**Kick-off: palletizing robot arm, 130 kg class**

Feed mills, cement works and food packers stack bags and cartons by hand because lines are short of people. Integrators want a floor-mounted four-axis palletizing arm that they can order from our catalogue and fence in. We plan 300 a year.

**Work**
- 130 kg on the tool face, gripper included, at up to 2,735 mm from the waist axis. The load's centre may lie 250 mm further out. The load stays level throughout.
- Tool face at any height from 300 to 1,700 mm, over radii from 1,300 to 2,100 mm. Pallets may stand anywhere round the arm.
- At least 150°/s at the waist, 90°/s at shoulder and elbow, 300°/s at the tool. A load of 30 kg m² makes half a turn in 1.5 s.
- Repeatability ±0.5 mm. Three shifts, ten million cycles before overhaul.

**Site**
- Dusty halls, 0 to 45 °C, washed down now and then: IP65.
- At most 1,300 kg. The feet fit a 600 mm square floor plate and take M20 anchors; connectors may stand out behind.
- 400 V three-phase, 5.5 kW. Drives and controller stand in a separate cabinet.
- Tool face to ISO 9409-1-125-6-M10. Grippers need air through an 8 mm tube, and 24 V signals, at the wrist.

**Money**
The arm without its cabinet may cost us EUR 15,000 to build. Every extra drive shows in that figure.

**Means**
We have machining centres, lathes, cylindrical grinding, gear cutting, a press brake, welding, a paint line and motor assembly. Regular suppliers cover iron and light-alloy foundries, forging, extrusion, laser cutting, moulding, springs, rubber, heat treatment, gear grinding, circuit boards, and the usual bearing, reducer and connector catalogues.

Please come back with a layout, drive sizes and a list of risks.

# The design

## What 130 kg asks of each joint

The payload weighs 130 × 9.81 = 1,275 N. With its centre 250 mm beyond the tool axis it must still hang level, so something has to hold the wrist's moment in every pose.

I set the shoulder 245 mm out and 590 mm up, the arms 1,115 and 1,168 mm long, and the tool axis 210 mm beyond the wrist pivot. The lengths outward add up to 2,738 mm. If linkages keep the wrist level, its moment goes to the turret, and the payload loads the joints only through the wrist pivot:

- shoulder, arms level: 1,275 × 2.28 = 2,910 N m; with the arms' own weight about 6,800 N m (estimate)
- elbow: 1,275 × 1.168 = 1,490 N m; with forearm and wrist about 2,400 N m (estimate)

## Level load, light shoulder, free cable way

| Choice | Taken | Rejected | Why it loses |
|---|---|---|---|
| Levelling | two parallelograms in series | pitch motor at the wrist | a 30 kg drive there adds 670 N m at the shoulder, and a fifth motor, reducer and cable to the cost |
| Shoulder balance | spring balancer | counterweight | matching 4,620 N m at 0.8 m takes 589 kg and breaks the 1,300 kg limit |
| Elbow drive | on the elbow axis | in the turret, with a third rod | another crank and more pivots, beside two levelling rods |
| Waist drive | hollow reducer, motor beside it | motor on the axis | it blocks the middle, where cables twist instead of winding round the base |

## Keeping the rods off dead centre

The upper rod's pins lie 265 ahead of and 218 above their axes, so its parallelogram folds flat at a forearm slope of 39°. I limit the slope to 25°. The rod's lever is then 86 mm, and the load puts 1,275 × 0.46 / 0.086 = 6.8 kN on it. A buffer under the crank's front pin meets the rod's eye at 27°, whatever shoulder and elbow add up from.

The rear rod's pins lie 325 behind and 225 above, with dead centre at 55° back. At the 45° limit its lever is 71 mm and its force 8.3 kN. A straight rod would hit the crank's hub there, so it bows back 98 mm.

All four rod eyes, the crank and the wrist run on tapered roller pairs, sealed and packed with grease.

## Three springs behind the shoulder

The balancer swings on trunnions 510 mm behind the shoulder and pulls on a pin 159 mm from its axis. From upright to level the pin draws the rod out 164 mm. Wires of 23, 18 and 15 mm, nested, pull 13.8 kN upright and 29.6 kN level. Level, the lever is 156 mm: 29.6 × 0.156 = 4.62 kN m. At most 3,190 N m remains for the drive, near 35° forward (estimate).

## One large motor for three axes

Ratio 171 suits shoulder and elbow. At 90°/s a 3,200 rpm motor allows up to 213, and holding 3,190 N m with 30 N m at 80% efficiency takes at least 133. One motor size for three axes saves parts and spares. The tool has a smaller one of 7 N m.

| Axis | Static need, N m | Motor through gears, N m | Reducer rating, N m | Top speed, at motor |
|---|---|---|---|---|
| Waist | none | 2,420 | 3,100 | 178°/s, 2,990 rpm |
| Shoulder | 3,190 | 4,100 | 4,900 | 112°/s, 3,190 rpm |
| Elbow | 2,400 | 4,100 | 3,100 | 105°/s, 2,990 rpm |
| Tool | none | 290 | 410 | 340°/s, 2,950 rpm |

Peak torque is 2.5 times the lower of the two ratings. Cycloidal reducers carry the joints on their own main bearings. I want their small play: one arc minute at the waist is 0.8 mm at full reach. The waist's first stage, 42 to 120 teeth, has 0.2 mm of play at the pitch circle. Behind a ratio of 35.3 that leaves 0.13 mm at the tool.

## A full circle and still a stop

A fixed stop would cost part of the circle. A dog on the turret therefore takes a slider along, which meets its pad 3° past the half turn from either side. Peak torque puts 6,050 / 0.257 = 24 kN on it.

## Iron where it is stiff, aluminium where it swings

At 300 a year patterns pay, and cored castings give closed boxes without welding and stress relief. The lower arm is a box about 216 × 118 mm with 24 mm walls. The shoulder's full moment gives 6,800 N m / 661 cm³ = 10 MPa, so stiffness sets the section. The wrist hangs at the far end, where each kilogram costs 22 N m at the shoulder; it is aluminium.

| Pieces | Material | Process and what it asks |
|---|---|---|
| Base, turret, link bracket, arms, crank, rods, balancer shell, connector box | ductile iron | sand cast with draft, 4 mm stock on most seats, then milled and bored |
| Wrist | aluminium A356, T6 | sand cast, heat-treated before machining |
| Pins, axles, motor shafts, tool flange | 42CrMo4 | turned; motor shafts also ground |
| Centre gear, pinion | 16MnCr5 | hobbed, case-hardened, flanks ground, for a 13 m/s mesh |
| Balancer rod, piston, guide bar | C45 | turned |
| Balancer bushes | phosphor bronze | turned |
| Springs | spring steel | coiled, ends ground, shot-peened, preset |
| Bearing caps, motor flanges and shields | aluminium 6061-T6 | turned or milled |
| Motor housings | aluminium 6063-T6 | extruded, bored, shrunk onto the stators |
| Plates and brackets | S235, S355 | laser or flame cut, one bent; transport brackets milled from flat bar |
| Box gaskets | NBR | die cut |

Reducers, bearings, seals, frameless stators and rotors, brakes, encoders, connectors, buffers and the hatch's warning plate are bought.

## Ten lines up the middle

Four power cables, four encoder cables, gripper signals and air enter at the rear box and rise through a steel tube in the waist. Each has 750 mm free to twist: 184° at the stop makes 245° per metre, against 360° allowed. Six lines go on in a conduit through the hollow lower arm and over the elbow. Air and signals end on a bracket at the wrist. The three cabinet sockets differ in size, so no plug fits another.

## Assembly and service

1. Build the motors on the bench.
2. Fit the waist reducer and gear to the base, and lower the turret on.
3. Add shoulder reducer, lower arm, forearm, crank and wrist.
4. Compress the balancer in a press and hold its piston with two jacking screws until the eye is pinned. Then close the link bracket over it.
5. Pin the rods, lay the cables, fill with grease, and set the zeros with 8 mm pins.

The encoder battery sits behind a hatch and is changed with the power on. That puts a hand near 400 V and a person under the arm, so the cabinet has a lockable switch that cuts the current to motors and brakes, whose springs then hold the arm (at the shoulder 56 × 171 = 9,580 N m against 3,190), and leaves only the encoders live. The drives keep their charge for some minutes more, so a plate glued to the hatch gives that wait in minutes, as the drives' maker states it, and asks for an empty gripper first. Old grease leaves through plugs.

## Check against the brief

The model that follows still lacks the thicker horn and the stops for full speed that I call for under the weak spots. Both must be made before its release, for patterns are ordered from it.

| Target | Verdict |
|---|---|
| 130 kg, centre 250 mm out | met on static torque; the tool reducer sees 319 N m of tilt against 1,764; tilt on the other three reducers' bearings to be tested; the horn's margin and the stops at full speed missed, as told below |
| Reach 2,735 mm | met, 2,736 mm: the elbow stops 5° short of straight, where a forearm of 1,165 mm would end at 2,733, so forearm and upper rod are 3 mm longer |
| Heights 300 to 1,700 mm | met: 1,880 at the outer radius; low and near, the elbow folds to −47° at most, of −55° |
| Full circle | met, ±180° |
| Speeds | 178, 112, 105 and 340°/s by gearing and motor speed; with the full load to be tested |
| Half turn, 30 kg m² | met: about 1.2 s at rated torque |
| ±0.5 mm; ten million cycles | to be tested |
| IP65; 0 to 45 °C | to be tested |
| 1,300 kg | met, 1,160 kg |
| 600 mm floor plate, M20 | met, 540 mm square, eight anchors |
| 400 V, 5.5 kW | voltage met, 348 V at 3,200 rpm; mean power to be tested |
| Tool face, air, signals | met: the tool face has the standard's bolts, pilot bore, dowel and 160 mm rim, which a flange of 148 mm would miss to save 0.5 kg |
| EUR 15,000 | not costed; four drives and the shared motor serve it, but suppliers' prices must be added up before release |

Weak spots, which stay open until they are settled as named:

- The core spring reaches 705 MPa. Its fatigue margin, estimated at 1.4, depends on peening and presetting. For ten million cycles between about 250 and 705 MPa it has still to be worked out from the spring maker's data; if it falls short, the three springs must be laid out anew for less stress.
- The upper rod pulls 50 mm beside the middle of the wrist's horn and twists it. At the full 1,764 N m its corners may see 140 MPa against a yield of 165, still to be measured. If it breaks, the load tips, and 165 / 140 is a margin of only 1.18, so the need is missed. It has still to be worked out how thick the horn must be for yield and fatigue both to have the margin usual for cast aluminium, at 22 N m on the shoulder per kilogram.
- The shoulder and elbow buffers are meant for an overrun at teaching speed, which no sum shows yet. After one at full speed, buffer and reducer are changed. These stops, the one under the crank's front pin and the waist's are so far sized on torque alone and miss the need: they must be worked out and tested to hold the arm with 130 kg at full speed; larger buffers may take only travel that reach, heights and full circle can spare, and even crushed flat must keep the rods off dead centre.
- The tool axis, the elbow's upper end and the steepest downward slope have only the controller's limits. I have yet to work out what an overrun does at each; where it endangers people or the load, a mechanical stop or a safety-rated limit in the cabinet must be added.

design.py (build123d, millimetres) builds the pieces and their assembly, and ends with product, the parts list, where each made piece names the folder of its shop programs. Its other words: bodies: what moves as one, the first standing still; joins: how the copies of a body hold; joints: a tree, each at 0 in the pose drawn; stops: copies that meet at the end of a range; loops: pins that close a linkage; couples: gears, screws, belts and cables; followers: pushed along until they touch; springs: their two ends; cables: drawn only; order: each copy with the way it comes from, and how far; show: about six seconds of the product at work; stands: false if it is held, hung or bolted down; mounted: what a wall, door or bench holds; pushed: stays until it is moved on; yearly: how many are made in a year; spec: the ratings, loads, sizes and flows of such a product; drives: what moves each axis; tools: tool points with their payload; unit: two parts of one bought reducer or screw. Part 1 of 5:

FILE: design.py
"""Four-axis palletizing robot: 130 kg payload, 2735 mm reach, two levelling parallelograms, spring balancer."""

import math
from functools import cache
from types import SimpleNamespace as Sizes

from build123d import *


# ---------------------------------------------------------------- axes
J2_X, J2_Z = 245, 590                    # shoulder, from the waist axis and the floor
LOWER, FORE = 1115, 1168                 # arm centres; 3 mm of the forearm make up for the elbow, which stops 5 degrees short of straight
WRIST, DROP = 210, 145                   # tool face, out and down from the wrist pivot
REAR_PIN, FRONT_PIN = (-325, 225), (265, 218)   # rod pins, from the axis that each parallelogram starts at
TRUNNION = (-265, J2_Z)
EYE_PIN = (-158, -18)                    # balancer's pin on the lower arm, from J2: the shell dips 3 degrees toward it with the arm upright
J3_Z = J2_Z + LOWER
PIVOT_X = J2_X + FORE
POST_PIN = (J2_X + REAR_PIN[0], J2_Z + REAR_PIN[1])

# Planes across the arm, from the waist axis
ARM_Y, CRANK_Y, HORN_Y, BALANCER_Y = 70, 174, 80, 134
BRACKET_Y = 2 * BALANCER_Y

# ---------------------------------------------------------------- shop sizes
DRAFT, STOCK, LEAD, PLAY = 1.5, 4, 0.5, 0.05
SNUG = 0.014                             # interference of bearings on their journals
DRIVEN, FORCED = 0.06, 0.09              # interference of turned pieces that hold by it alone: to 30 across, and larger
PITCH = {3: 0.5, 4: 0.7, 5: 0.8, 6: 1, 8: 1.25, 10: 1.5, 12: 1.75, 16: 2}
TAP_DRILL = {3: 2.5, 4: 3.3, 5: 4.2, 6: 5, 8: 6.8, 10: 8.5, 12: 10.2, 16: 14}
CLEAR = {3: 3.4, 4: 4.5, 5: 5.5, 6: 6.6, 8: 9, 10: 11, 12: 13.5, 16: 17.5, 20: 22}
SINK = {4: 8, 5: 10, 6: 11, 8: 15, 10: 18, 12: 20, 16: 26}
HEAD = {3: (5.5, 2.5), 4: (7, 3), 5: (8.5, 4), 6: (10, 5), 8: (13, 6), 10: (16, 8), 12: (18, 10), 16: (24, 14)}
TOOLING, TOOLING_HEAD = 9, (22, 8)       # holes that hold a casting on the machine, and room for the heads
ZERO_PIN = (8, 12)                       # reamed holes that stand in line across a joint at its zero, for the setting pin
DRAIN = 10                               # drains of the pockets that are open to the weather


def polar(r, angle, about=(0, 0)):
    return (about[0] + r * math.cos(math.radians(angle)), about[1] + r * math.sin(math.radians(angle)))


def circle_of(count, diameter, start=0, about=(0, 0)):
    return [polar(diameter / 2, start + 360 * k / count, about) for k in range(count)]


def corners(x, y):
    return [(x, y), (-x, y), (-x, -y), (x, -y)]


# ---------------------------------------------------------------- servo motors: z from the mounting face inside
LARGE = Sizes(side=160, plate=20, pilot=114.3, bolts=185, bolt=12, body=150, notch=52, length=220, tie=(67, 40), tie_screw=6,
              bore=126, stator=132, shrink=0.22, air=86, stack=(39, 145), winding=13, front=(35, 72, 17), rear=(25, 52, 15), seal=(35, 52, 7),
              stub=32, reach=50, key=(10, 8, 25), end_screw=10, core=45, rotor_key=(14, 9, 40), hub=30, brake=(118, 45), gear=(50, 30, 130))
SMALL = Sizes(side=130, plate=18, pilot=110, bolts=145, bolt=8, body=124, notch=42, length=137, tie=(54, 32), tie_screw=5,
              bore=95, stator=100, shrink=0.17, air=58, stack=(38, 88), winding=14, front=(25, 52, 15), rear=(20, 47, 14), seal=(25, 40, 7),
              stub=22, reach=38, key=(6, 6, 22), end_screw=6, core=32, rotor_key=(10, 8, 25), hub=24, brake=(85, 36), gear=(34, 18, 66))
SPIGOT, SHIELD, GEAR_GAP, COLLAR = 4, 15, 8, 6
STACK_GAP = 0.3                          # the flange's spigot runs on as a collar, which shuts the stator's stack in against the housing's shoulder
BRAKE_RIM, WAVE_GAP, WAVE = 3, 2.5, (5, 0.5)      # register of the brake; room for the wave spring, and its strip
FACE_GROOVE = (117.5, 124.3, 1.9)        # for an O-ring 118 x 2.5
BRAKE_KEY, BRAKE_SCREWS = (8, 7, 18), circle_of(3, 70, 90)
ENCODER, ENCODER_PILOT, ENCODER_STUB, ENCODER_WEB, ENCODER_SCREWS = (48, 28), (38, 2), (10, 14), 3, circle_of(2, 62)
SET_SCREW, DOG, DOG_SLOT = (8, 12), (5.5, 4), 3.5      # its dog point stands in a slot of the stator
CAP = Sizes(foot=120, flange=6, outer=98, inner=76, height=45, roof=5, flat=46.5, spot=38, socket=25.5, screws=circle_of(4, 110, 45))
POWER = Sizes(thread=23, hole=20, flange=32, screws=corners(12, 12), bend=44, reach=46)          # M23 socket and angle plug
SIGNAL = Sizes(thread=17, hole=15, flange=26, screws=corners(9.5, 9.5), bend=40, reach=40)       # M17, which no power plug fits
SOCKET_FLANGE = 3
for m in (LARGE, SMALL):
    m.back = m.plate + m.length
    m.end, m.middle, m.race = m.back + SHIELD, sum(m.stack) / 2, m.plate + SPIGOT - m.front[2]
    m.seat = m.stator - m.shrink         # the housing is shrunk on at 200 C, without a press; aluminium outgrows this fit only at 165 C, and the case stays under 110
    m.spigot, m.collar = m.seat - PLAY, m.stack[0] - STACK_GAP
    m.ties = circle_of(4, 2 * math.hypot(*m.tie), math.degrees(math.atan2(m.tie[1], m.tie[0])))
    m.holes = circle_of(4, m.bolts, 45)
    m.key_at, m.keyway = -GEAR_GAP - 2 - m.key[2] / 2, -GEAR_GAP - 4 - m.key[2]
    m.brake_at = m.back - SPIGOT - m.brake[1]
    m.brake_key_at, m.socket = m.brake_at + 13, m.brake_at - 5

# ---------------------------------------------------------------- cycloidal reducers: z from the carrier's face
J1 = Sizes(carrier=300, length=112, body=356, case=(8, 116), flange=420, seat=(72, 102), z=150, ratio=35.3, face_ring=270,
           inner=circle_of(12, 236, 15), outer=[polar(196, 7.5 + 15 * k) for k in (*range(1, 12), 13, 14, 15, 20, 21)])
J2 = Sizes(carrier=232, length=128, body=284, case=(8, 122), flange=325, seat=(30, 60), ratio=171, face_ring=60, motor=156, thread=(16, 32), screw=12,
           inner=circle_of(12, 180, 15), outer=circle_of(18, 305, 10), servo=LARGE)
J3 = Sizes(carrier=200, length=128, body=240, case=(8, 116), flange=288, seat=(22, 50), ratio=171, face_ring=60, motor=156, thread=(16, 32), screw=12,
           inner=circle_of(12, 156, 15), outer=circle_of(16, 264, 11.25), servo=LARGE)
J4 = Sizes(carrier=104, length=62, body=130, case=(5, 58), flange=160, seat=(9, 24), ratio=52, face_ring=30, motor=81, thread=(8, 18), screw=6,
           inner=circle_of(8, 60, 22.5), outer=circle_of(12, 145, 15), servo=SMALL)
RECESS = 4                               # depth of the pilots that centre the carriers
CORD, CORD_GROOVE = 3, (4, 2.3)          # the O-rings' cord, and its groove in a carrier's face
PLUG = (10, 1)                           # grease plugs and nipples M10 x 1
DOWEL_FLOAT = 1                          # a dowel's slot is this much longer than wide
J4_DOWEL, J4_DOWEL_R, J4_DOWEL_TURNS = (10, 20), 43, (0, 135)      # the pilot centres the tool flange; these take its torque in radial slots, and fit one way only
J4_DOWELS = [polar(J4_DOWEL_R, turn) for turn in J4_DOWEL_TURNS]

# Waist gearing
MODULE, GEAR_TEETH, PINION_TEETH, BACKLASH = 2, 120, 42, 0.1
GEAR_GRADE = 6                           # ISO 1328: the mesh runs at 13 m/s, so both wheels' flanks are ground after hardening
GEAR_Z, GEAR_FACE, GEAR_HUB = 270, 20, (128, 24)
GEAR_SCREWS = circle_of(6, 146)
THIN_BEARING, SUN_BAND, SUN_BORE, LOWER_RACE_Z = (120, 150, 16), 168, 106, 208
RACE_LEAD = 3                            # the outer rings slide in, and the turret is on its spigot before it meets the upper one
RACE_TOP = GEAR_Z + GEAR_HUB[1] + THIN_BEARING[2]
RACE_ROOF = RACE_TOP + WAVE_GAP          # the upper ring floats under a wave spring, which takes up the stack's scatter of 0.3 either way
PINION_BEARING, PINION_RACE_Z = (55, 90, 18), 298      # carries the pinion next to its teeth, and floats in the stool; the teeth pass through its seat
PINION_SEAT = (292, 332)                 # where the stool's cored bore narrows for that seat
TUBE = Sizes(stock=101.6, bore=88.9, foot=98, neck=100, z=(124, J1.z, 290, 338))
# A rounded plastic mouth keeps the cables off the tube's rim. Its slit skirt snaps into a groove, which holds it however far it shrinks in the cold.
LINER = Sizes(bore=83, seat=91, depth=22, lip=7, skirt=(87.5, 90.8), barb=(91.8, 18), groove=(92.2, 5), play=0.2, slit=(4, 18), slits=12)
TUBE_SEAL, TUBE_SEAL_Z = (100, 120, 12), 314
J1_MOTOR, J1_MOTOR_Z = polar(MODULE * (GEAR_TEETH + PINION_TEETH) / 2, -85), 420

# ---------------------------------------------------------------- base
BASE = Sizes(side=540, parting=25, relief=7, plate=45, foot=135, pad=55, drum=232, top=247, well=428, room=392, deck=106, rear=-288, duct=185, duct_top=182)
BASE_RIBS, MASTER_BLOCK, MASTER_TOP = (0, 55, -55, 110, -110), (30, 50, 12, (BASE.rear + 30, 146)), 238
# The waist's trailing stop. From either side the turret's dog takes a slider along, which meets its pad 3 degrees past the half turn,
# and the end of its slot a degree later. The drive's peak torque puts 24 kN on it.
WAIST_STOP = Sizes(x=-257, z=185, size=(224, 46), height=32, foot=(48, 36, 20), finger=(28, 22), top=62, travel=42, give=4, play=0.2, radius=5, pad=(26, 18, 10), screws=[(-94, 0), (94, 0)])
WAIST_STOP_AT = Pos(WAIST_STOP.x, 0, WAIST_STOP.z) * Rot(0, 0, 90)
WAIST_DOG = Sizes(x=241, z=280, size=(88, 50), thick=25.4, finger=28, drop=59, screws=corners(30, 12))
WAIST_DOG_AT = Plane((WAIST_DOG.x, 0, WAIST_DOG.z), (0, 1, 0), (1, 0, 0)).location
ANCHORS = corners(238, 215) + corners(185, 240)      # for M20 anchor bolts
BASE_DOWELS = [(240, 160), (240, -160)]
BASE_TOOLING = corners(100, 250)
WAIST_ZERO = (-258, 146)
MOAT_DRAINS, STOP_HOLES = (45, 105), (-120, -90, -60, -30, 30, 60, 90, 120)      # round the drum; the M12 holes take stop blocks that fence the waist in
OUTLET = Sizes(r=95, z=128, thread=(16, 1.5), length=10)      # old grease leaves under the waist's reducer
BOX = Sizes(size=(370, 168), z=90, depth=75, floor=12, wall=18, screws=[*corners(150, 42), (0, 52), (0, -52)], lug=(-128, 84))
ENTRY = Sizes(at=(40, -6), size=(147, 58), thick=17, cut=(112, 36), way=(160, 72), pitch=(22, 20))      # split cable entry frame, size 24B
ENTRY.screws = [(ENTRY.at[0] + x, ENTRY.at[1] + y) for x, y in corners(65, 16)]
BASE_EARTH, EARTH_WINDOW = (-120, 0), (56, 30, 10, (-107, 0))      # the earth lug lies on the base's milled, unpainted rear face, in a window of box and gasket
GASKET, PLATE, SQUEEZE = 2, 12.7, 0.2
PLATE_SCREWS = corners(175.5, 40) + corners(140, 74.5) + corners(47, 74.5)
# Heavy-duty sockets of three sizes, so that each plug fits one only: place, length of the flange, 40 A contacts,
# and the two fields of 10 A contacts (columns, rows, distance from the middle)
INLETS = [Sizes(x=-125, size="16B", length=113, power=6, fine=(6, 3, 28)), Sizes(x=-65, size="10B", length=93, power=6, fine=(3, 2, 22)), Sizes(x=-5, size="24B", length=140, power=0, fine=(4, 8, 24))]
for i in INLETS:
    i.flange, i.cut, i.screws = (43, i.length), (35, i.length - 31), corners(16, i.length / 2 - 5)
# The harness: diameter, column and row in the entry frame, inlet, and place on it
FEEDS = {"J1 power": (13, (0, 0), 0, (-4, -30)), "J2 power": (13, (0, 1), 0, (-4, 28)), "J3 power": (13, (1, 0), 1, (0, -2)), "J4 power": (9, (1, 1), 1, (0, 12)),
         "J1 encoder": (7, (2, 0), 2, (-8, -16)), "J2 encoder": (7, (2, 1), 2, (-8, 4)), "J3 encoder": (7, (3, 0), 2, (0, -32)), "J4 encoder": (7, (3, 1), 2, (0, 20)),
         "tool signals": (7, (4, 1), 2, (8, 34)), "air": (8, (4, 0), None, None)}
BOARD, BOARD_AT, BOARD_HOLES, SPACER = (90, 64, 1.6), (100, 12), corners(40, 27), 12
HATCH = Sizes(window=(100, 74), size=(128, 102), thick=9.53, screws=corners(57, 44), plate=(92, 60, 1))      # the cell is changed here with only the encoders live, as the plate asks
AIR_INLET, UNION, TOOL_SOCKET, FITTING = (120, -53), (14, 1), (16, 1.5), 16      # threads of the air unions and of the gripper's socket
CELL_AT, CELL_HOLES = (-24, 19), [(2.75, 6), (49.23, -6)]      # the AA holder's first pad, and its pegs from there
BOARD_PLUGS, EARTH = [(-26, -18), (-26, 0)], (60, -45)
INLET_SEAL, LUG_THICK, LUG_LENGTH, SERRATED = 1.5, 0.8, 22, 1.2
GASKET_GAP, INLET_GAP = (thick * (1 - SQUEEZE) for thick in (GASKET, INLET_SEAL))

# ---------------------------------------------------------------- turret
SEAT_Z = J1.z + J1.seat[1]
DECK = Sizes(rim=238, neck=220, step=283, top=312, chamber=256, boss=(190, 332), sink=296)
HOUSING = Sizes(r=208, rim=25, ring=(132, 120, 97), seat=168, room=60)
STOOL = Sizes(neck=118, bore=94, plate=164, thick=23, ribs=(-48, 48))
FOOT_X, FOOT_Z, FOOT_LENGTH, DOWEL = -95, 287, 272, (20, 50)
FORK_PADS, FORK_Y, FORK_PITCH = (-152, 152), 205, 56
FORK = Sizes(size=(110, 58), depth=42, wall=7, floor=16, radius=7)
FORK_SCREWS = [(s * FORK_PITCH / 2, 0) for s in (1, -1)]
FOOT_SCREWS = [x + s * FORK_PITCH / 2 for x in (FORK_PADS[0], 2 * FOOT_X - FORK_PADS[0]) for s in (-1, 1)]
FOOT_DOWELS = [FOOT_X + x for x in (-115, 115)]      # the link bracket has a hole for the first and a slot for the second
FORK_SEATS = [Plane((x, way * FORK_Y, FOOT_Z), (1, 0, 0), (0, way, 0)) for x, way in ((FORK_PADS[0], -1), (FORK_PADS[1], -1), (FORK_PADS[1], 1))]
WEB_RIBS, WEB_FAR = ((J2_X - 13, 112), (J2_X - 95, 64)), (22, 60)      # cross ribs: place and reach toward the motors; web and ribs on the arm's side
WEB_TOPS = (560, 514)                    # on the arm's side the web ends under the front buffer's block
SHOULDER_RANGE, ELBOW_RANGE, SLOPE_LIMIT = (-90, 45), (-55, 85), 25
# Buffers; past: the degrees beyond the range at which each one touches
SHOULDER_BUFFER, ELBOW_BUFFER = Sizes(d=50, height=30, past=3, r=194, z=30, lug=58), Sizes(d=40, height=30, past=3, r=178, z=26, lug=46)
REAR_BUFFER = Sizes(d=50, height=10, past=1)      # thin: it holds the arm at 47 degrees, and at 49 if crushed flat; the rear rod's dead centre is at 55
BUFFER_LUG, ELBOW_ZERO = (54, 50), 165
TURRET_HOLDERS, HOLDER_PITCH, HOLDER_AXIS = [((-246, 72), 0), ((-10, 178), -100)], 84, 38      # place and turn
# The clamp at the trunk's mouth, on two bosses of the near trunnion's bracket: its seat, and the conduit's run and fall to the first holder's line
TRUNK_CLAMP = Sizes(seat=48, run=150, fall=10, screws=[(-32, 0), (32, 0)])
TRUNK_CLAMP_AT = (Plane.XZ.location * Pos(TURRET_HOLDERS[0][0][0] + TRUNK_CLAMP.run, DECK.top + HOLDER_AXIS + TRUNK_CLAMP.run * math.tan(math.radians(TRUNK_CLAMP.fall)), TRUNK_CLAMP.seat)
                  * Rot(0, 0, 90 + TRUNK_CLAMP.fall))
TRUNK_GRIP = {"J3 power": 0, "J3 encoder": 72, "J4 encoder": 120, "tool signals": 168, "air": 220, "J4 power": 280}      # each line's place round the conduit's bore
DECK_CLIP, DECK_GRIP = Pos(116, -116, DECK.top - 2) * Rot(0, 0, 65), {"J1 power": (-8, 0), "J2 power": (8, 0), "J1 encoder": (0, 10), "J2 encoder": (0, -10)}
DECK_HOLDER_SCREWS = [polar(s * HOLDER_PITCH / 2, turn + 90, at) for at, turn in TURRET_HOLDERS for s in (1, -1)]
DECK_PLUGS, HUB_PLUGS = [polar(112, 135), polar(112, 60)], circle_of(2, 204, 90)

# ---------------------------------------------------------------- pivots inside
LUG, EYE, EYE_GAP, EYE_WIDTH = 40, 86, 2, 50
ROD_PAIR, ROD_SEAL, ROD_PAIR_AT, ROD_NUT = (30, 55, 38), (38, 50, 7), 10, (30, 1.5, 45, 9)
HUB_PAIR, HUB_SEAL, HUB_PAIR_AT, HUB_NUT = (50, 80, 44), (60, 72, 8), 10, (50, 1.5, 70, 14)
WRIST_PAIR, TRUNNION_BEARING, TRUNNION_AT = (50, 80, 84), (45, 85, 28), 5
# Each pair's width is over its cones, and its cups are shorter (32006: T 17, C 13; 32010: T 20, C 15.5).
ROD_CAGE, HUB_CAGE = (52, 4), (77, 4.5)  # the bore in shoulder and cap that clears the cage, and how far a cone stands out of its cup
PIN_FLANGE, PIN_SCREWS = (70, 10), circle_of(4, 54, 45)
TRUNNION_FLOAT = 0.5                     # each way: the pull rod lines the shell up with its eye
CAP_GAP = 0.3                            # a cap seats on its cups alone; liquid gasket fills this gap under its rim
ROD_CAP = Sizes(outer=83, thick=10, bore=ROD_PAIR[1], spigot=8 + CAP_GAP, cage=ROD_CAGE, room=(48, 7), screw=5, screws=circle_of(4, 69, 45))
CRANK_CAP = Sizes(outer=118, thick=16, bore=HUB_PAIR[1], spigot=8.5 + CAP_GAP, cage=HUB_CAGE, room=(73, 12), screw=6, screws=circle_of(4, 99, 45))
TRUNNION_CAP = Sizes(outer=122, thick=12, bore=TRUNNION_BEARING[1], spigot=8.5, cage=None, room=(74, 2), screw=6, screws=circle_of(4, 104, 45))
SEAL_CAP = Sizes(outer=106, thick=10, bore=WRIST_PAIR[1], spigot=7.5 + CAP_GAP, cage=HUB_CAGE, room=(HUB_SEAL[1], 10), screw=5, screws=circle_of(4, 93, 45))
TRUNNION_FACE = TRUNNION_AT + TRUNNION_BEARING[2] + TRUNNION_FLOAT + TRUNNION_CAP.spigot
CRANK_HUB = HUB_PAIR_AT + HUB_PAIR[2] - HUB_CAGE[1] + CRANK_CAP.spigot - CAP_GAP
STUB_FLANGE, STUB_PILOT, STUB_SCREWS = (114, 14), (40, 6), circle_of(6, 90)
CHEEK, AXLE_FLANGE, AXLE_SCREWS, AXLE_LAP = (60, 96, 106), (100, 10), circle_of(6, 80, 30), 24
AXLE_LET_IN = 3                          # the near cheek is faced this much lower, and the axle's flange is this much thicker than it stands out

# ---------------------------------------------------------------- arms: x, y in the side view, z across the arm
ARM = Sizes(hub=185, head=145, plate=30, parting=-16, depth=98, wall=24, dish=118, collar=146, well=116, boss=39, pin=45, pin_head=(52, 3))
ARM_ROWS = [(70, -78, 122, -108, 0), (160, -81, 134, -115, 0), (260, -84, 132, -119, 0), (350, -87, 129, -120, 0), (460, -92, 124, -118, 0),
            (590, -97, 119, -113, 0), (720, -102, 114, -107, 0), (850, -107, 109, -101, 0), (960, -111, 105, -97, 0), (1060, -114, 102, -95, 0)]
ARM_OVALS, OVAL = [(19, 415), (4, 783)], (108, 62)
ARM_PORTS, PORT = [(46, 325), (46, 845)], (104, 56)   # harness ways in the far wall
ARM_CONDUIT, ARM_CLIPS, ARM_CLIP_Z = 46, (440, 750), -76      # the conduit's line inside the arm, and its clips behind the ovals
ARM_RAMP = [(-8, -24), (152, -117, 120), (200, -119)]         # y, z: the box runs on into a collar round the shoulder's screws
ARM_LUGS = [((0, SHOULDER_BUFFER.r + 1), SHOULDER_BUFFER.lug), ((0, LOWER - ELBOW_BUFFER.r), ELBOW_BUFFER.lug)]
ARM_ZEROS = [Pos(0, SHOULDER_BUFFER.r, SHOULDER_BUFFER.lug), Pos(0, LOWER - ELBOW_ZERO, ELBOW_BUFFER.lug)]
ARM_DRAIN, ARM_EYE_BOLT = Pos(0, 108, -58) * Rot(90, 0, 0), Pos(0, LOWER + ARM.head, ARM.parting) * Rot(-90, 0, 0)
FOREARM = Sizes(hub=145, parting=20, pad=124, room=60, wall=14, tip=54, half=55)
FOREARM_ROWS = [(0, -138, 141, -13, 66), (130, -112, 143, -14, 70), (260, -77, 143, -24, 71), (400, -53, 136, -44, 69), (560, -36, 122, -52, 66), (720, -26, 105, -52, 62),
                (860, -24, 87, -51, 58), (990, -27, 69, -48, 54), (1090, -35, 55, -44, 51), (FORE, -44, 46, -40, 48)]
FOREARM_PORTS, FOREARM_PORT = (430, 800), (130, 36)  # core openings in the top face
FOREARM_EYE_BOLTS = [Pos(x, y, FOREARM.parting) * Rot(-90, 0, 0) for x, y in ((320, 142), (560, 123))]
FOREARM_DRAIN = Pos(175, -102, FOREARM.parting) * Rot(90, 0, 0)
# A bracket on the forearm's far side carries a buffer under the crank's front pin. It meets the upper rod's eye there at a slope of 27 degrees,
# 12 short of that rod's dead centre, whatever J2 and J3 add up from. J3's peak torque puts 23 kN on it
SLOPE_STOP = Sizes(past=2, seat=50, width=50.8, thick=34, foot=110, reach=120, buffer=95, screws=(28, 92))
SLOPE_STOP_AT = (Rot(0, 0, math.degrees(math.atan2(*FRONT_PIN[::-1])) - SLOPE_LIMIT - SLOPE_STOP.past)
                 * Pos(math.hypot(*FRONT_PIN), -(EYE + 1) / 2 - SHOULDER_BUFFER.height, -SLOPE_STOP.seat))
TRUNK_CONDUIT, BRANCH_CONDUIT = Sizes(d=34.5, bore=29, axis=27, width=36), Sizes(d=28.5, bore=23, axis=24, width=20)      # NW 29 and NW 23, and their clips
CLIPS, CLIP_Z, CLIP_REACH = [(221, 56, -55), (542, -6, 8), (872, 2, 5), (166, -52, 25)], 76, 30      # conduit's place and slope at each clip
CLIP_SCREWS = [polar(CLIP_REACH, a + 90, (x, y)) for x, y, a in CLIPS]
ARM_CLIP_SCREWS = [(ARM_CONDUIT - CLIP_REACH, y) for y in ARM_CLIPS]
FOREARM_TOOLING = [(190, 95), (1085, 12)]
CRANK_HOLDER, CRANK_HOLDER_TILT, STAY_SCREWS = (178, 292), 16, [(150, 150), (192, 180)]
CRANK_TOOLING = [(-190, 160), (90, 110)]
REAR_ROD = Sizes(length=LOWER, width=70, thick=36, knee=390, bow=98, bend=1300, panels=(0.05, 0.35, 0.65, 0.95), sides=(1, -1))
UPPER_ROD = Sizes(length=FORE, width=57, thick=32, knee=112, bow=36, bend=120, panels=(0.11, 0.34, 0.645, 0.89), sides=(1, -1))
CUP = Sizes(r=105, top=28, bottom=-40, ring=(90, 83), well=150, room=-56)
TOOL = Sizes(outer=160, thick=22, pilot=(80, 6), screws=circle_of(6, 125), dowel=polar(62.5, 90))   # ISO 9409-1-125-6-M10; the setting pin's hole lies opposite the dowel, between two threads
J4_Z, TOOL_PLUG = TOOL.thick - DROP, TOOL.pilot[1] + 4
WRIST_PAD, WRIST_CLIP = (80, 24, 10, (106, -22)), (78, -22)
SUPPLY = Sizes(at=(168, -22), foot=58, leg=40, height=52, thick=6.35, radius=8, screws=[(-48, 0), (-30, 0)], ports=(26, 12))      # the gripper's air and signals end here
WRIST_TOOLING, WRIST_CROSS_TOOLING = [(82, -79), (112, -79)], [(84, 0), (170, 90)]

# ---------------------------------------------------------------- balancer: x from the trunnions toward the eye inside
SHELL = Sizes(r=126, bore=220, rear=-255, front=295, wall=270, register=224, boss=(122, 15), lift=(15, 141))
SHELL_SCREWS, END_CAP, JACK_HOLES = circle_of(8, 237, 22.5), 40, circle_of(2, 120)
EYE_X = math.hypot(J2_X + EYE_PIN[0] - TRUNNION[0], EYE_PIN[1])
BALANCER_TILT = math.degrees(math.asin(-EYE_PIN[1] / EYE_X))
ROD_END = Sizes(bore=40, width=28, outer=102, body=24, length=140, clear=54, collar=56, thread=(42, 3, 82))
PULL_ROD = Sizes(outer=63.5, bore=38.1, length=537, thread=(60, 2, 30), tapped=90)
PISTON = Sizes(outer=214, thick=13, step=(120, 4), boss=84, length=37, run_out=5, pin=(8, 6), pins=circle_of(2, 180, 90))      # a pin spanner draws it tight
PULL_ROD_X = EYE_X - ROD_END.clear - PULL_ROD.length
PISTON_X = PULL_ROD_X + PULL_ROD.thread[2] - PISTON.length
SPRING_X = PISTON_X + PISTON.thick
# Three nested springs pull 13.8 kN at rest and 29.6 kN with the lower arm level, at 615, 665 and 705 MPa. Of the 6800 N m that arm and payload ask,
# they leave J2 3190 at most, 78% of its rating. The smallest stands on the piston's step and on the shell's boss, which centre the second.
OUTER_SPRING = Sizes(wire=23, outer=212, coils=10.5, free=665, seats=(SPRING_X, SHELL.wall))
INNER_SPRING = Sizes(wire=18, outer=160, coils=14, free=677, seats=(SPRING_X, SHELL.wall))
CORE_SPRING = Sizes(wire=15, outer=118, coils=16, free=572, seats=(SPRING_X + PISTON.step[1], SHELL.wall - SHELL.boss[1]))
SPRINGS = {"Outer spring": OUTER_SPRING, "Inner spring": INNER_SPRING, "Core spring": CORE_SPRING}
for spring in SPRINGS.values():
    spring.fitted = spring.seats[1] - spring.seats[0]
FRONT_BUSH, GUIDE, GUIDE_BUSH = (80, 60, 92, 5), (31.75, 305, 28, 22), (37.9, 40)
WIPER, WIPER_AT, GREASE_RING, GUIDE_BORE = (PULL_ROD.outer, 73, 7), -8, (-17, 5, 1), 12.7      # the bush's grease grooves: place, width, depth
GREASE_AT = GREASE_RING[0] + GREASE_RING[1] / 2
SHELL_NIPPLE, BUSH_FEED = Pos(SHELL.front + GREASE_AT, 116, 0) * Rot(-90, 0, 0), Pos(0, FRONT_BUSH[0] / 2, GREASE_AT) * Rot(-90, 0, 0)
EYE_COLLAR = BALANCER_Y - ROD_END.width / 2 - ARM_Y - ARM.boss

# ---------------------------------------------------------------- shapes that many pieces use
DOWN = Rot(180, 0, 0)
STANDING = (Align.CENTER, Align.CENTER, Align.MIN)


def outline(*points):
    """A closed outline through (x, y); a third number rounds that corner, or chamfers it if negative."""
    if sum(a[0] * b[1] - a[1] * b[0] for a, b in zip(points, points[1:] + points[:1])) < 0:
        points = points[::-1]
    with BuildSketch() as s:
        Polygon(*[q[:2] for q in points], align=None)
        for x, y, *size in points:
            if size:
                corner = s.vertices().sort_by_distance((x, y, 0))[0]
                fillet(corner, size[0]) if size[0] > 0 else chamfer(corner, -size[0])
    return s.sketch


def disc(diameter, at=(0, 0)):
    with BuildSketch() as s:
        with Locations(at):
            Circle(diameter / 2)
    return s.sketch


def tile(width, height, radius, at=(0, 0), turn=0):
    """A rectangle with round corners, or a slot if the radius is half its height."""
    with BuildSketch() as s:
        with Locations(at):
            SlotOverall(width, height, turn) if 2 * radius == height else RectangleRounded(width, height, radius, turn)
    return s.sketch


def dowel_slot(diameter, at, turn=0):
    """It fits a dowel across its width only."""
    return tile(diameter + DOWEL_FLOAT, diameter, diameter / 2, at, turn)


def turned(points):
    """A body of revolution about z through (radius, z)."""
    with BuildPart() as p:
        revolve(Plane.XZ * outline(*points), Axis.Z)
    return p.part


def drafted(sketch, up, down=0, edge=0, parting=0, draft=DRAFT):
    """A cast block: the sketch lies in the parting and is drawn up and down with draft; its far edges are rounded."""
    with BuildPart() as p:
        for height, way in ((up, 1), (down, -1)):
            if height:
                with BuildPart(mode=Mode.PRIVATE) as half:
                    extrude(sketch, height, (0, 0, 1), taper=draft)
                    if edge:
                        fillet(half.faces().sort_by(Axis.Z)[-1].edges(), min(edge, 0.7 * height))
                add(Pos(0, 0, parting) * (half.part if way > 0 else half.part.mirror(Plane.XY)))
    return p.part


def beam(rows, edge, parting, wall=0, along=Axis.X):
    """A cast beam lofted through rows (station, from, to, z0, z1); with wall, the room inside it."""
    with BuildPart() as p:
        sections = []
        for station, a, b, z0, z1 in rows:
            a, b, z0, z1 = a + wall, b - wall, z0 + wall, z1 - wall
            mid = (z0 + z1) / 2 if wall else parting
            low, high = (math.tan(math.radians(DRAFT)) * h for h in (mid - z0, z1 - mid))
            under, over = (min(edge, 0.75 * h) for h in (mid - z0, z1 - mid))
            face = outline((b, mid), (b - high, z1, over), (a + high, z1, over), (a, mid), (a + low, z0, under), (b - low, z0, under))
            sections.append((Plane.YZ.offset(station) if along == Axis.X else Plane.XZ.offset(-station)) * face)
        loft(sections)
    return p.part


@cache
def drilled(diameter, depth):
    """What a drill takes out, down from z = 0."""
    return turned([(0, 0), (diameter / 2, 0), (diameter / 2, -depth), (0, -depth - 0.3 * diameter)])


@cache
def tapped(size, depth):
    """A blind thread, down from z = 0, and the tap drill's hole under it."""
    core, end = TAP_DRILL[size] / 2, depth + 2 * PITCH[size]
    return turned([(0, 0), (size / 2, 0), (size / 2, -depth), (core, -depth), (core, -end), (0, -end - 0.6 * core)])


def spots(points, z=0, under=False, plane=Plane.XY):
    """A place at each point of a pattern; under: it looks the other way."""
    return [plane.location * Pos(x, y, z) * (DOWN if under else Rot()) for x, y in points]


def around(frames, points, z=0, under=False):
    return [frame * place for frame in frames for place in spots(points, z, under)]


def cut(tool, places):
    with Locations(*places):
        add(tool, mode=Mode.SUBTRACT)


def bore(diameter, z0, z1, points=((0, 0),), plane=Plane.XY):
    with Locations(*spots(points, min(z0, z1), plane=plane)):
        Cylinder(diameter / 2, abs(z1 - z0), align=STANDING, mode=Mode.SUBTRACT)


def seat(diameter, mouth, floor, points=((0, 0),), plane=Plane.XY, lead=1):
    """A fitting bore from mouth to floor, with its lead-in."""
    r, depth = diameter / 2, abs(mouth - floor)
    cut(turned([(0, 0), (r + lead, 0), (r, -lead), (r, -depth), (0, -depth)]), spots(points, mouth, floor > mouth, plane))


def cup_seat(diameter, cage, mouth, cones, points=((0, 0),), lead=1):
    """The bore for a tapered pair whose cones end at that level: a shoulder for the cups, and room for the cage behind it."""
    seat(diameter, mouth, cones + math.copysign(cage[1], mouth - cones), points, lead=lead)
    bore(cage[0], mouth, cones, points)


def sunk(size, top, bottom, points, plane=Plane.XY, depth=None):
    """Counterbored holes for cap screws that come from top."""
    depth = depth or size + 0.5
    bore(CLEAR[size], top, bottom, points, plane)
    bore(SINK[size], top, top + math.copysign(depth, bottom - top), points, plane)


def radial(r, angle, z):
    """A place on a drum that looks outward."""
    return Rot(0, 0, angle) * Pos(r, 0, z) * Rot(0, 90, 0)


def stop_block(buffer, angle, side, corners):
    """What a buffer meets when its lug has run past this angle: corners along the lug and beyond the buffer's tip."""
    return Rot(0, 0, angle + side * buffer.past) * outline(*[(r, side * (BUFFER_LUG[0] / 2 + buffer.height + beyond), 5) for r, beyond in corners])


# ---------------------------------------------------------------- base
@cache
def base_outside():
    b, half = BASE, BASE.side / 2
    with BuildPart() as p:
        add(drafted(tile(b.side - 12, b.side - 12, 60), b.plate - b.parting, b.parting - b.relief, 7, b.parting))
        for at in corners(half - b.foot / 2, half - b.foot / 2):
            add(drafted(tile(b.foot, b.foot, 32, at), b.pad - b.parting, 0, 7, b.parting))
            add(drafted(tile(b.foot, b.foot, 32, at), 0, b.parting + STOCK, 0, b.parting))
        add(turned([(0, b.plate - 5), (b.drum + 18, b.plate - 5), (b.drum + 17, b.plate - 1), (b.drum + 2, b.plate + 4, 14), (b.drum - 2, b.top, 6),
                   (b.well / 2 + 1, b.top, 3), (b.well / 2, b.top - 34, 4), (b.room / 2, b.top - 34, 4), (b.room / 2 - 2, J1.z + RECESS, 8), (0, J1.z + RECESS)]))
        with BuildPart(mode=Mode.PRIVATE) as rear:
            add(drafted(tile(220, 2 * b.duct + 6, 12, (b.rear + 90, 0)), b.duct_top - b.parting, b.parting - 5, 10, b.parting))
            add(drafted(tile(*MASTER_BLOCK), MASTER_TOP - b.duct_top + 30, 0, 8, b.duct_top - 30))      # block for the waist's setting pin
            add(drafted(tile(70, WAIST_STOP.size[0] + 2, 6, (WAIST_STOP.x, 0)), WAIST_STOP.z + STOCK - b.duct_top + 4, parting=b.duct_top - 4))      # pad of the waist's stop
            bore(b.well + 8, b.plate, b.top)
            bore(b.room - 20, 0, b.plate)
            split(bisect_by=Plane.YZ.offset(b.rear - STOCK), keep=Keep.TOP)
        add(rear.part)
        add(drafted(tile(60, 70, 16, (b.drum - 12, 0)), 95, 0, 12, b.plate - 5))      # front boss
    return p.part


@cache
def base_room():
    b = BASE
    with BuildPart() as p:
        add(turned([(0, -40), (b.room / 2 - 1, -40), (b.room / 2, b.relief), (b.room / 2 - 2, b.deck, 14), (TUBE.bore / 2, b.deck, 8), (TUBE.bore / 2, J1.z + RECESS), (TUBE.bore / 2 - 1, J1.z + 30), (0, J1.z + 30)]))
        for angle in BASE_RIBS:
            add(Rot(0, 0, angle) * Plane.XZ.location * drafted(outline((70, b.deck + 20), (70, b.deck - 10), (150, 14, 20), (b.drum, 14), (b.drum, b.deck + 20)), 13, 13, 5), mode=Mode.SUBTRACT)
        with BuildPart(mode=Mode.PRIVATE) as corner_rooms:
            extrude(Plane.XY.offset(b.plate - 9) * tile(130, 2 * b.duct - 56, 10, (b.rear + 93, 0)), b.duct_top - b.plate - 17)
            for y, _ in WAIST_STOP.screws:
                add(drafted(disc(36, (WAIST_STOP.x, y)), 0, 16, 4, b.duct_top - 22), mode=Mode.SUBTRACT)
            bore(2 * b.drum - 4, 0, b.top)
        add(corner_rooms.part)
        extrude(Plane.YZ.offset(b.rear - 20) * tile(*ENTRY.way, 10, (-ENTRY.at[0], BOX.z + ENTRY.at[1])), 62)
        extrude(Plane.YZ.offset(b.rear + 30) * tile(234, 62, 16, (0, b.deck - 33)), 160)      # cable way
    return p.part


BOX_FACE = Plane((BASE.rear, 0, BOX.z), (0, -1, 0), (-1, 0, 0))
BASE_DRAINS, BASE_STOPS = [radial(BASE.drum + 1, a, J1.z + RECESS + 4) for a in MOAT_DRAINS], [radial(BASE.drum, a, 192) for a in STOP_HOLES]
OUTLET_AT, OUTLET_DEPTH = radial(BASE.drum + 1, 90, OUTLET.z), BASE.drum + 6 - OUTLET.r


def outlet(place, depth):
    """A drilling for old grease, tapped at its mouth for a closing screw."""
    cut(drilled(OUTLET.thread[0] - OUTLET.thread[1], depth), [place])
    bore(OUTLET.thread[0], -OUTLET.length - 6, 0, plane=Plane(place))


def stop_seat():
    """What is milled off for the waist's stop, from beside the drum to past the rear face."""
    length, width = WAIST_STOP.size
    return WAIST_STOP_AT * tile(length + 10, width + 22, 10, (0, 10))


def make_base():
    with BuildPart() as p:
        add(base_outside())
        add(base_room(), mode=Mode.SUBTRACT)
        split(bisect_by=Plane.XY, keep=Keep.TOP)
        split(bisect_by=Plane.YZ.offset(BASE.rear), keep=Keep.TOP)
        extrude(stop_seat(), 2 * STOCK, mode=Mode.SUBTRACT)
        cut(tapped(16, 27), around([WAIST_STOP_AT], WAIST_STOP.screws))
        seat(J1.carrier, J1.z + RECESS, J1.z)
        seat(TUBE.foot, J1.z, TUBE.z[0] - 2)
        cut(tapped(16, 32), spots(J1.inner, J1.z))
        bore(CLEAR[20], 0, BASE.pad, ANCHORS)
        bore(40, BASE.pad - 2, BASE.pad + 1, ANCHORS)
        bore(16, 0, BASE.pad, BASE_DOWELS)
        bore(TOOLING, 0, BASE.pad, BASE_TOOLING)
        cut(tapped(8, 16), spots([*BOX.screws, BASE_EARTH], plane=BOX_FACE))
        cut(drilled(*ZERO_PIN), spots([WAIST_ZERO], MASTER_TOP))
        cut(drilled(DRAIN, 50), BASE_DRAINS)
        cut(tapped(12, 19), BASE_STOPS)
        outlet(OUTLET_AT, OUTLET_DEPTH)
        cut(drilled(DRAIN, J1.z - OUTLET.z), spots([(0, OUTLET.r)], J1.z))
    return p.part


@cache
def box_outside():
    (w, h), wall = BOX.size, BOX.wall
    with BuildPart() as p:
        add(drafted(tile(w, h, 14), BOX.depth + 3, 3, draft=1))
        add(drafted(tile(26, 56, 10, BOX.lug) - tile(w, h - wall, 14), BOX.depth - 14, 3, 3, draft=1))
        add(Pos(0, 0, BOX.floor) * DOWN * drafted(tile(w - 2 * wall + 3, h - 2 * wall + 3, 10), BOX.depth + 4 - BOX.floor, 0, 4, BOX.floor - BOX.depth - 4, 1), mode=Mode.SUBTRACT)
        for window in (tile(*ENTRY.cut, 6, ENTRY.at), tile(*EARTH_WINDOW)):
            for way in (1, -1):
                extrude(window, way * (BOX.floor + 1), taper=-2, mode=Mode.SUBTRACT)
    return p.part


def make_connector_box():
    with BuildPart() as p:
        add(box_outside())
        split(bisect_by=Plane.XY, keep=Keep.TOP)
        split(bisect_by=Plane.XY.offset(BOX.depth), keep=Keep.BOTTOM)
        bore(CLEAR[8], 0, BOX.floor, BOX.screws)
        bore(SINK[10], BOX.floor - 1, BOX.floor + 1, BOX.screws)
        bore(5, 0, BOX.floor, ENTRY.screws)
        cut(tapped(6, 16), spots(PLATE_SCREWS, BOX.depth))
    return p.part


STOP_POCKET = (2 * (WAIST_STOP.travel + WAIST_STOP.pad[2]) + WAIST_STOP.foot[0], WAIST_STOP.foot[1], WAIST_STOP.radius)
STOP_SLOT = (2 * (WAIST_STOP.travel + WAIST_STOP.give) + WAIST_STOP.finger[0], WAIST_STOP.finger[1] + 4 * WAIST_STOP.play, WAIST_STOP.radius)
SLIDER_FOOT = (WAIST_STOP.foot[0], WAIST_STOP.foot[1] - WAIST_STOP.play, 3)


def make_stop_housing():
    """Its pocket holds the slider's foot down on the base, between the two pads."""
    s = WAIST_STOP
    with BuildPart() as p:
        extrude(tile(*s.size, 6), s.height)
        extrude(tile(*STOP_POCKET), s.foot[2], mode=Mode.SUBTRACT)
        extrude(tile(*STOP_SLOT), s.height, mode=Mode.SUBTRACT)
        sunk(16, s.height, 0, s.screws)
    return p.part


def make_stop_slider():
    s = WAIST_STOP
    with BuildPart() as p:
        extrude(tile(*SLIDER_FOOT), s.foot[2] - s.play)
        extrude(tile(*s.finger, s.radius), s.top)
    return p.part


def make_stop_dog():
    """A plate on the turret's front, whose finger hangs beside the base's drum."""
    d, (x, y) = WAIST_DOG, (side / 2 for side in WAIST_DOG.size)
    half = [(x, y, 6), (x, -y, 6), (d.finger / 2, -y, 5), (d.finger / 2, -d.drop, 3)]
    with BuildPart() as p:
        extrude(outline(*half, *[(-u, v, r) for u, v, r in half[::-1]]), d.thick)
        sunk(12, d.thick, 0, d.screws)
    return p.part


# ---------------------------------------------------------------- turret
SIDE = Plane.XZ                          # the side view: its z points at the motors' side, -y
SHOULDER = Plane((J2_X, 0, J2_Z), (1, 0, 0), (0, -1, 0))
J2_SEAT, J2_PAD = J2.seat[1] - ARM_Y, J2.motor - ARM_Y
BRACKET_EDGE = [(-195, 425, 30), (-283, 515), (TRUNNION[0] - 25, J2_Z + 20)]


@cache
def turret_outside():
    d, h = DECK, HOUSING
    low = SEAT_Z - 6
    with BuildPart() as p:
        for z0, z1, radius in ((d.step, d.top, d.rim), (low, d.step + 12, d.neck)):
            with BuildPart(mode=Mode.PRIVATE) as layer:
                add(SIDE * drafted(tile(600, z1 - z0, 6, (0, (z0 + z1) / 2)), 250, 250, draft=1))
                Cylinder(radius, 2 * z1, mode=Mode.INTERSECT)
            add(layer.part)
        with BuildPart(mode=Mode.PRIVATE) as boss:
            add(turned([(0, d.step), (d.boss[0] / 2 + 22, d.step), (d.boss[0] / 2 + 20, d.top - 8), (d.boss[0] / 2 - 4, d.boss[1] + 4), (0, d.boss[1] + 4)]))
            add(SIDE * drafted(tile(300, 100, 6, (0, d.boss[1] - 49)), 150, 150, draft=1), mode=Mode.INTERSECT)
        add(boss.part)
        for x in FORK_PADS:
            add(SIDE * drafted(tile(FORK.size[0], 54, 8, (x, FOOT_Z)), FORK_Y + STOCK, (FORK_Y + STOCK) * (x > 0), draft=1))
        add(SIDE * drafted(tile(FOOT_LENGTH, 54, 6, (FOOT_X, FOOT_Z)), 0, BRACKET_Y + STOCK, draft=1))      # seat of the link bracket
        add(SIDE * drafted(tile(92, 26, 8, (TURRET_HOLDERS[0][0][0] + 19, d.top - 8)), 0, 162, 0, draft=1))      # rear lug
        add(SIDE * drafted(tile(122, 26, 8, (TURRET_HOLDERS[1][0][0], d.top - 8)), 0, 204, 0, draft=1))

        # shoulder housing, on its web
        add(SHOULDER * turned([(0, J2_SEAT - STOCK), (h.seat - 1, J2_SEAT - STOCK), (h.seat, 0), (h.r, 0), (h.r - 1, h.rim + 6, 30), (h.ring[0] + 2, J2_PAD - 3, 6),
                              (h.ring[0], h.ring[2], 5), (h.ring[1] + 1, h.ring[2], 4), (h.ring[1], J2_PAD + 3), (0, J2_PAD + 3)]))
        web, far_web = (outline((50, d.step + 8, 8), (J2_X, d.step + 8, 8), (J2_X + 2, 352, 20), (J2_X + 198, 476, 34), (J2_X + 196, top, 10), (J2_X, 500), (62, 540, 10)) for top in WEB_TOPS)
        add(SIDE * drafted(web, 36, 7, 12))
        add(SIDE * drafted(tile(32, 100, 10, (WEB_RIBS[0][0], SEAT_Z + 51)), WEB_RIBS[0][1], 70, 10))
        with BuildPart(mode=Mode.PRIVATE) as ribs:
            add(SIDE * drafted(far_web, 0, WEB_FAR[0], 6))
            for x, reach in WEB_RIBS:
                with BuildPart(mode=Mode.PRIVATE) as rib:
                    add(SIDE * drafted(tile(28, 170, 8, (x, d.step + 97)), reach - 2, WEB_FAR[1], 6))
                    extrude(Plane.YZ * outline((-reach - 4, d.step), (-reach - 4, 345), (-56, 440), (-56, 470), (80, 470), (80, d.step)), 2 * J2_X, mode=Mode.INTERSECT)
                add(rib.part)
            add(SHOULDER * turned([(0, -80), (h.seat + 6, -80), (h.seat + 3, -3), (h.seat - 20, 120), (0, 120)]), mode=Mode.SUBTRACT)
        add(ribs.part)
        add(SHOULDER * drafted(stop_block(SHOULDER_BUFFER, 90 + SHOULDER_RANGE[0], -1, ((164, 0), (210, 0), (168, 58), (132, 58))), 0, 58, 4))
        add(SHOULDER * drafted(stop_block(REAR_BUFFER, 90 + SHOULDER_RANGE[1], 1, ((168, 0), (220, 0), (168, 78), (138, 78))), 0, 58, 4))

        # bracket of the balancer's near trunnion
        add(SIDE * drafted(outline((-195, d.step + 8, 6), (-78, d.step + 8, 6), (-78, J2_Z + 58, 20), (TRUNNION[0], J2_Z + 58), *BRACKET_EDGE[::-1]), 36, edge=8))
        add(SIDE * drafted(disc(128, TRUNNION), TRUNNION_FACE + STOCK))
        add(SIDE * drafted(tile(200, 170, 10, (-10, J2_Z - 35)), 34, edge=6))      # strut that takes the balancer's pull to the shoulder
        add(SIDE * drafted(tile(74, 272, 20, (-133, 478)), 0, 14, 6, 37, 8), mode=Mode.SUBTRACT)
        for place in around([TRUNK_CLAMP_AT], TRUNK_CLAMP.screws):
            add(place * drafted(disc(28), 33, parting=-30))

        # stool of the waist motor
        with Locations(J1_MOTOR):
            under = J1_MOTOR_Z - STOOL.thick
            add(turned([(0, d.step + 10), (STOOL.neck / 2 + 12, d.step + 10), (STOOL.neck / 2 + 12, d.top - 4), (STOOL.neck / 2, d.top + 6, 14), (STOOL.neck / 2, under - 6, 10), (STOOL.neck / 2 + 10, under + 2), (0, under + 2)]))
        for x in STOOL.ribs:
            add(SIDE * drafted(tile(16, under - d.top + 16, 4, (J1_MOTOR[0] + x, (under + d.top) / 2)), 60, 0, 5, -J1_MOTOR[1]))
        add(drafted(tile(STOOL.plate, STOOL.plate, 16, J1_MOTOR), STOOL.thick + 3, parting=under))
    return p.part

@cache
def turret_rooms():
    """The grease chambers of the waist and of the shoulder."""
    with BuildPart() as waist:
        top = GEAR_Z + GEAR_HUB[1]
        race, seal, race_end, seal_end = THIN_BEARING[1] / 2 - STOCK, TUBE_SEAL[1] / 2 - STOCK, RACE_ROOF - 3, TUBE_SEAL_Z + TUBE_SEAL[2] - 3
        add(turned([(0, SEAT_Z - 40), (J1.body / 2 - STOCK, SEAT_Z - 40), (J1.body / 2 - STOCK, SEAT_Z + 28, 6), (DECK.chamber / 2, SEAT_Z + 28), (DECK.chamber / 2, top, 3),
                   (race, top), (race, race_end), (seal, race_end), (seal, seal_end), (TUBE.neck / 2 - 2, seal_end), (TUBE.neck / 2 - 2, DECK.boss[1] + 40), (0, DECK.boss[1] + 40)]))
        wide, narrow, (low, high) = STOOL.bore / 2, PINION_BEARING[1] / 2 - STOCK, PINION_SEAT
        with Locations(J1_MOTOR):
            add(turned([(0, SEAT_Z + 13), (wide, SEAT_Z + 13), (wide, low), (narrow, low + 4), (narrow, high - 12), (wide, high), (wide, J1_MOTOR_Z + 33), (0, J1_MOTOR_Z + 33)]))
    with BuildPart() as shoulder:
        add(SHOULDER * turned([(0, -50), (J2.body / 2 - STOCK, -50), (J2.body / 2 - STOCK, HOUSING.room - STOCK, 4), (LARGE.pilot / 2 - STOCK, HOUSING.room - STOCK), (LARGE.pilot / 2 - STOCK, 130), (0, 130)]))
    return waist.part, shoulder.part


def trunnion_seat(plane):
    """Bearing seat of one balancer trunnion; the plane lies on the bracket's inner face and looks outward."""
    bore(132, TRUNNION_FACE, TRUNNION_FACE + 2 * STOCK, plane=plane)
    seat(TRUNNION_BEARING[1], TRUNNION_FACE, TRUNNION_AT - TRUNNION_FLOAT, plane=plane)
    bore(72, -STOCK, TRUNNION_AT, plane=plane)
    cut(tapped(TRUNNION_CAP.screw, 13), spots(TRUNNION_CAP.screws, TRUNNION_FACE, plane=plane))


def holder_pads():
    return [(Plane.XY.offset(DECK.top) * tile(width, length, 10, at, turn)).face() for (at, turn), (width, length) in zip(TURRET_HOLDERS, ((56, 124), (76, 150)))]


def fork_pads():
    return [(plane * tile(FORK.size[0] + 6, FORK.size[1] + 6, 10)).face() for plane in FORK_SEATS]


def dog_seat():
    """What is milled off the front rib for the stop dog, from below."""
    return Plane.XY.offset(WAIST_DOG.z + WAIST_DOG.size[1] / 2 + 1) * tile(24, WAIST_DOG.size[0] + 24, 10, (WAIST_DOG.x + 12, 0))


def make_turret():
    with BuildPart() as p:
        add(turret_outside())
        add(turret_rooms(), mode=Mode.SUBTRACT)
        split(bisect_by=Plane.XY.offset(SEAT_Z), keep=Keep.TOP)
        race = GEAR_Z + GEAR_HUB[1]
        seat(J1.body, SEAT_Z, J1.z + J1.case[1] + 2)
        seat(THIN_BEARING[1], race, RACE_ROOF, lead=RACE_LEAD)
        seat(TUBE_SEAL[1], RACE_ROOF, TUBE_SEAL_Z + TUBE_SEAL[2])
        bore(TUBE.neck + 4, race, DECK.boss[1] + 5)
        sunk(12, DECK.top + 6, SEAT_Z, J1.outer, depth=DECK.top + 6 - DECK.sink)
        cut(drilled(*TOOLING_HEAD), spots(J1.outer, SEAT_Z, True))
        bore(PLUG[0], race - 1, DECK.boss[1], DECK_PLUGS)
        bore(SINK[10], DECK.top - 4, DECK.boss[1], DECK_PLUGS)
        extrude(Plane.XY.offset(J1_MOTOR_Z) * tile(STOOL.plate + 2, STOOL.plate + 2, 16, J1_MOTOR), 5, mode=Mode.SUBTRACT)
        seat(LARGE.pilot, J1_MOTOR_Z, J1_MOTOR_Z - 6, [J1_MOTOR])
        bore(PINION_BEARING[1], *PINION_SEAT, [J1_MOTOR])
        bore(LARGE.bolt, J1_MOTOR_Z - STOOL.thick, J1_MOTOR_Z, circle_of(4, LARGE.bolts, 45, J1_MOTOR))
        extrude(holder_pads(), 8, mode=Mode.SUBTRACT)
        cut(tapped(8, 12), spots(DECK_HOLDER_SCREWS, DECK.top))
        bore(SINK[12], 0, 8, plane=Plane(DECK_CLIP))
        cut(tapped(8, 14), [DECK_CLIP])
        bore(ZERO_PIN[0], DECK.step, DECK.top + 6, [WAIST_ZERO])
        extrude(dog_seat(), -WAIST_DOG.size[1] - 4, mode=Mode.SUBTRACT)
        cut(tapped(12, 25), around([WAIST_DOG_AT], WAIST_DOG.screws))
        bore(SINK[12], 0, 4, TRUNK_CLAMP.screws, Plane(TRUNK_CLAMP_AT))
        cut(tapped(8, 14), around([TRUNK_CLAMP_AT], TRUNK_CLAMP.screws))

        bore(2 * HOUSING.seat + 2, J2_SEAT - 6, J2_SEAT, plane=SHOULDER)
        seat(J2.body, J2_SEAT, HOUSING.room, plane=SHOULDER)
        bore(2 * HOUSING.ring[1] - 2, J2_PAD, J2_PAD + 5, plane=SHOULDER)
        seat(LARGE.pilot, J2_PAD, HOUSING.room - 1, plane=SHOULDER)
        cut(tapped(J2.screw, 24), spots(J2.outer, J2_SEAT, True, SHOULDER))
        cut(tapped(LARGE.bolt, 18), spots(LARGE.holes, J2_PAD, plane=SHOULDER))
        bore(PLUG[0], HOUSING.room - 1, J2_PAD, HUB_PLUGS, SHOULDER)
        cut(drilled(*TOOLING_HEAD), spots(HUB_PLUGS, HOUSING.room, True, SHOULDER))
        bore(ZERO_PIN[0], 0, J2_PAD, [(0, SHOULDER_BUFFER.r)], SHOULDER)

        trunnion_seat(Plane((TRUNNION[0], 0, J2_Z), (1, 0, 0), (0, -1, 0)))
        for pad, plane in zip(fork_pads(), FORK_SEATS):
            extrude(pad, 16, mode=Mode.SUBTRACT)
            cut(tapped(16, 28), spots(FORK_SCREWS, plane=plane))
        split(bisect_by=SIDE.offset(-BRACKET_Y), keep=Keep.TOP)
        cut(tapped(16, 33), spots([(x, FOOT_Z) for x in FOOT_SCREWS], -BRACKET_Y, True, SIDE))
        cut(drilled(DOWEL[0], DOWEL[1] / 2 + 1), spots([(x, FOOT_Z) for x in FOOT_DOWELS], -BRACKET_Y, True, SIDE))
    return p.part


def pin_seat(plane):
    """Bore and threads for a rod's pin; the plane lies on the face that bears its flange, and looks outward."""
    seat(ROD_PAIR[0], 0, -LUG, plane=plane)
    cut(tapped(5, 14), spots(PIN_SCREWS, plane=plane))


def facing(at, z, under=False):
    return Plane(spots([at], z, under)[0])


# The link bracket carries the far trunnion and the rear rod's lower pin: z = 0 on its inner face.
LINK_TOOLING = [(-110, 400), (-80, 700)]


@cache
def link_bracket_outside():
    mid, (px, py) = -LUG / 2, POST_PIN
    with BuildPart() as p:
        add(drafted(outline((-195, FOOT_Z), (-10, FOOT_Z), (-22, 420, 200), (px + 54, 700, 300), (px + 42, py), (px - 42, py), (px - 54, 660, 40), (TRUNNION[0], J2_Z + 58), *BRACKET_EDGE[::-1]), 17, 17, 7, mid))
        add(drafted(tile(FOOT_LENGTH, 52, 10, (FOOT_X, FOOT_Z)), 20 + STOCK, 20 + STOCK, 0, mid))
        add(drafted(disc(128, TRUNNION), 20, TRUNNION_FACE - 20 + STOCK, 0, mid))
        add(drafted(disc(EYE + 4, POST_PIN), 20 + STOCK, 20 + STOCK, 0, mid))
        for way in (1, -1):
            add(drafted(tile(104, 270, 24, (-108, 490)), 6 * (way < 0), 6 * (way > 0), 4, mid + way * 18, 8), mode=Mode.SUBTRACT)
    return p.part


def bracket_slot():
    return dowel_slot(DOWEL[0], (FOOT_DOWELS[1], FOOT_Z))


def make_link_bracket():
    with BuildPart() as p:
        add(link_bracket_outside())
        split(bisect_by=Plane.XY, keep=Keep.BOTTOM)
        bore(EYE + 8, -LUG - 2 * STOCK, -LUG, [POST_PIN])
        pin_seat(facing(POST_PIN, -LUG, True))
        trunnion_seat(Plane((*TRUNNION, 0), (1, 0, 0), (0, 0, -1)))
        extrude(Plane.XY.offset(-LUG) * tile(FOOT_LENGTH + 2, 54, 10, (FOOT_X, FOOT_Z)), -STOCK, mode=Mode.SUBTRACT)
        bore(CLEAR[16], -LUG, 0, [(x, FOOT_Z) for x in FOOT_SCREWS])
        bore(DOWEL[0], -LUG, 0, [(FOOT_DOWELS[0], FOOT_Z)])
        extrude(bracket_slot(), -LUG, mode=Mode.SUBTRACT)
        bore(TOOLING, -LUG, 0, LINK_TOOLING)
    return p.part


# ---------------------------------------------------------------- lower arm: z = 0 on the carriers' faces
ELBOW = (0, LOWER)
# Grease goes in on the motor's side of J2 and J3, through the reducer, and out on its axis inside the face O-ring: at the shoulder
# straight through the plate, at the elbow by a cross drilling under the crank's stub to the rear of the head
ELBOW_OUTLET = Sizes(at=Pos(*ELBOW) * radial(ARM.head, 210, -12), depth=ARM.head - 3, well=(18, 13))


@cache
def lower_arm_outside():
    a = ARM
    up = -a.parting
    with BuildPart() as p:
        add(beam(ARM_ROWS, 16, a.parting, along=Axis.Y))
        add(drafted(disc(2 * a.collar), 0, 112 - up, 10, a.parting))
        extrude(Plane.YZ * outline(*ARM_RAMP, (ARM_RAMP[-1][0], -140), (-a.hub, -140), (-a.hub, ARM_RAMP[0][1])), a.hub, both=True, mode=Mode.SUBTRACT)
        add(drafted(disc(2 * a.hub), up + 2, a.plate - 3 - up, 7, a.parting))
        add(drafted(disc(2 * a.head, ELBOW), up + 2, a.depth - up, 10, a.parting))
        for reducer, at in ((J2, (0, 0)), (J3, ELBOW)):
            add(drafted(disc(reducer.carrier + 26, at), up + RECESS + 3, parting=a.parting))
        add(drafted(disc(2 * a.well + 8), 0, a.plate + STOCK - up, parting=a.parting))
        add(drafted(disc(2 * a.well), 120 - a.plate - STOCK, 0, 8, -120), mode=Mode.SUBTRACT)
        add(drafted(disc(88, EYE_PIN), up + 1, a.plate - 4 - up, 6, a.parting))
        add(drafted(disc(68, EYE_PIN), 0, a.boss + STOCK - up, parting=a.parting))
        add(drafted(disc(2 * a.dish + 4, ELBOW), a.depth + 1 - a.plate - STOCK, 0, 8, -a.depth - 1), mode=Mode.SUBTRACT)
        for at, height in ARM_LUGS:
            add(drafted(tile(BUFFER_LUG[0] + 2, BUFFER_LUG[1], 6, at), height + 4, 0, 4, -4))
    return p.part


@cache
def lower_arm_room():
    with BuildPart() as p:
        add(beam(ARM_ROWS[1:], 10, 0, ARM.wall, Axis.Y))
        bore(2 * ARM.dish + 44, -150, 20, [ELBOW])
        for at in ARM_OVALS:
            extrude(Plane.XY.offset(-40) * tile(*OVAL, OVAL[1] / 2, at, 90), 75)
        for at in ARM_PORTS:
            extrude(Plane.XY.offset(-60) * tile(*PORT, PORT[1] / 2, at, 90), -95)
        for at in ARM_CLIP_SCREWS:
            add(drafted(disc(32, at), 30, parting=ARM_CLIP_Z - 27, draft=5), mode=Mode.SUBTRACT)
    return p.part


def buffer_places():
    """Where the three buffers stand on the drafted sides of the arm's lugs."""
    return [Pos(s * (BUFFER_LUG[0] / 2 + 1), y, -4) * Rot(0, -s * DRAFT, 0) * Pos(0, 0, b.z + 4) * Rot(0, 90 * s, 0)
            for b, y, s in ((SHOULDER_BUFFER, SHOULDER_BUFFER.r, 1), (SHOULDER_BUFFER, SHOULDER_BUFFER.r, -1), (ELBOW_BUFFER, LOWER - ELBOW_BUFFER.r, 1))]
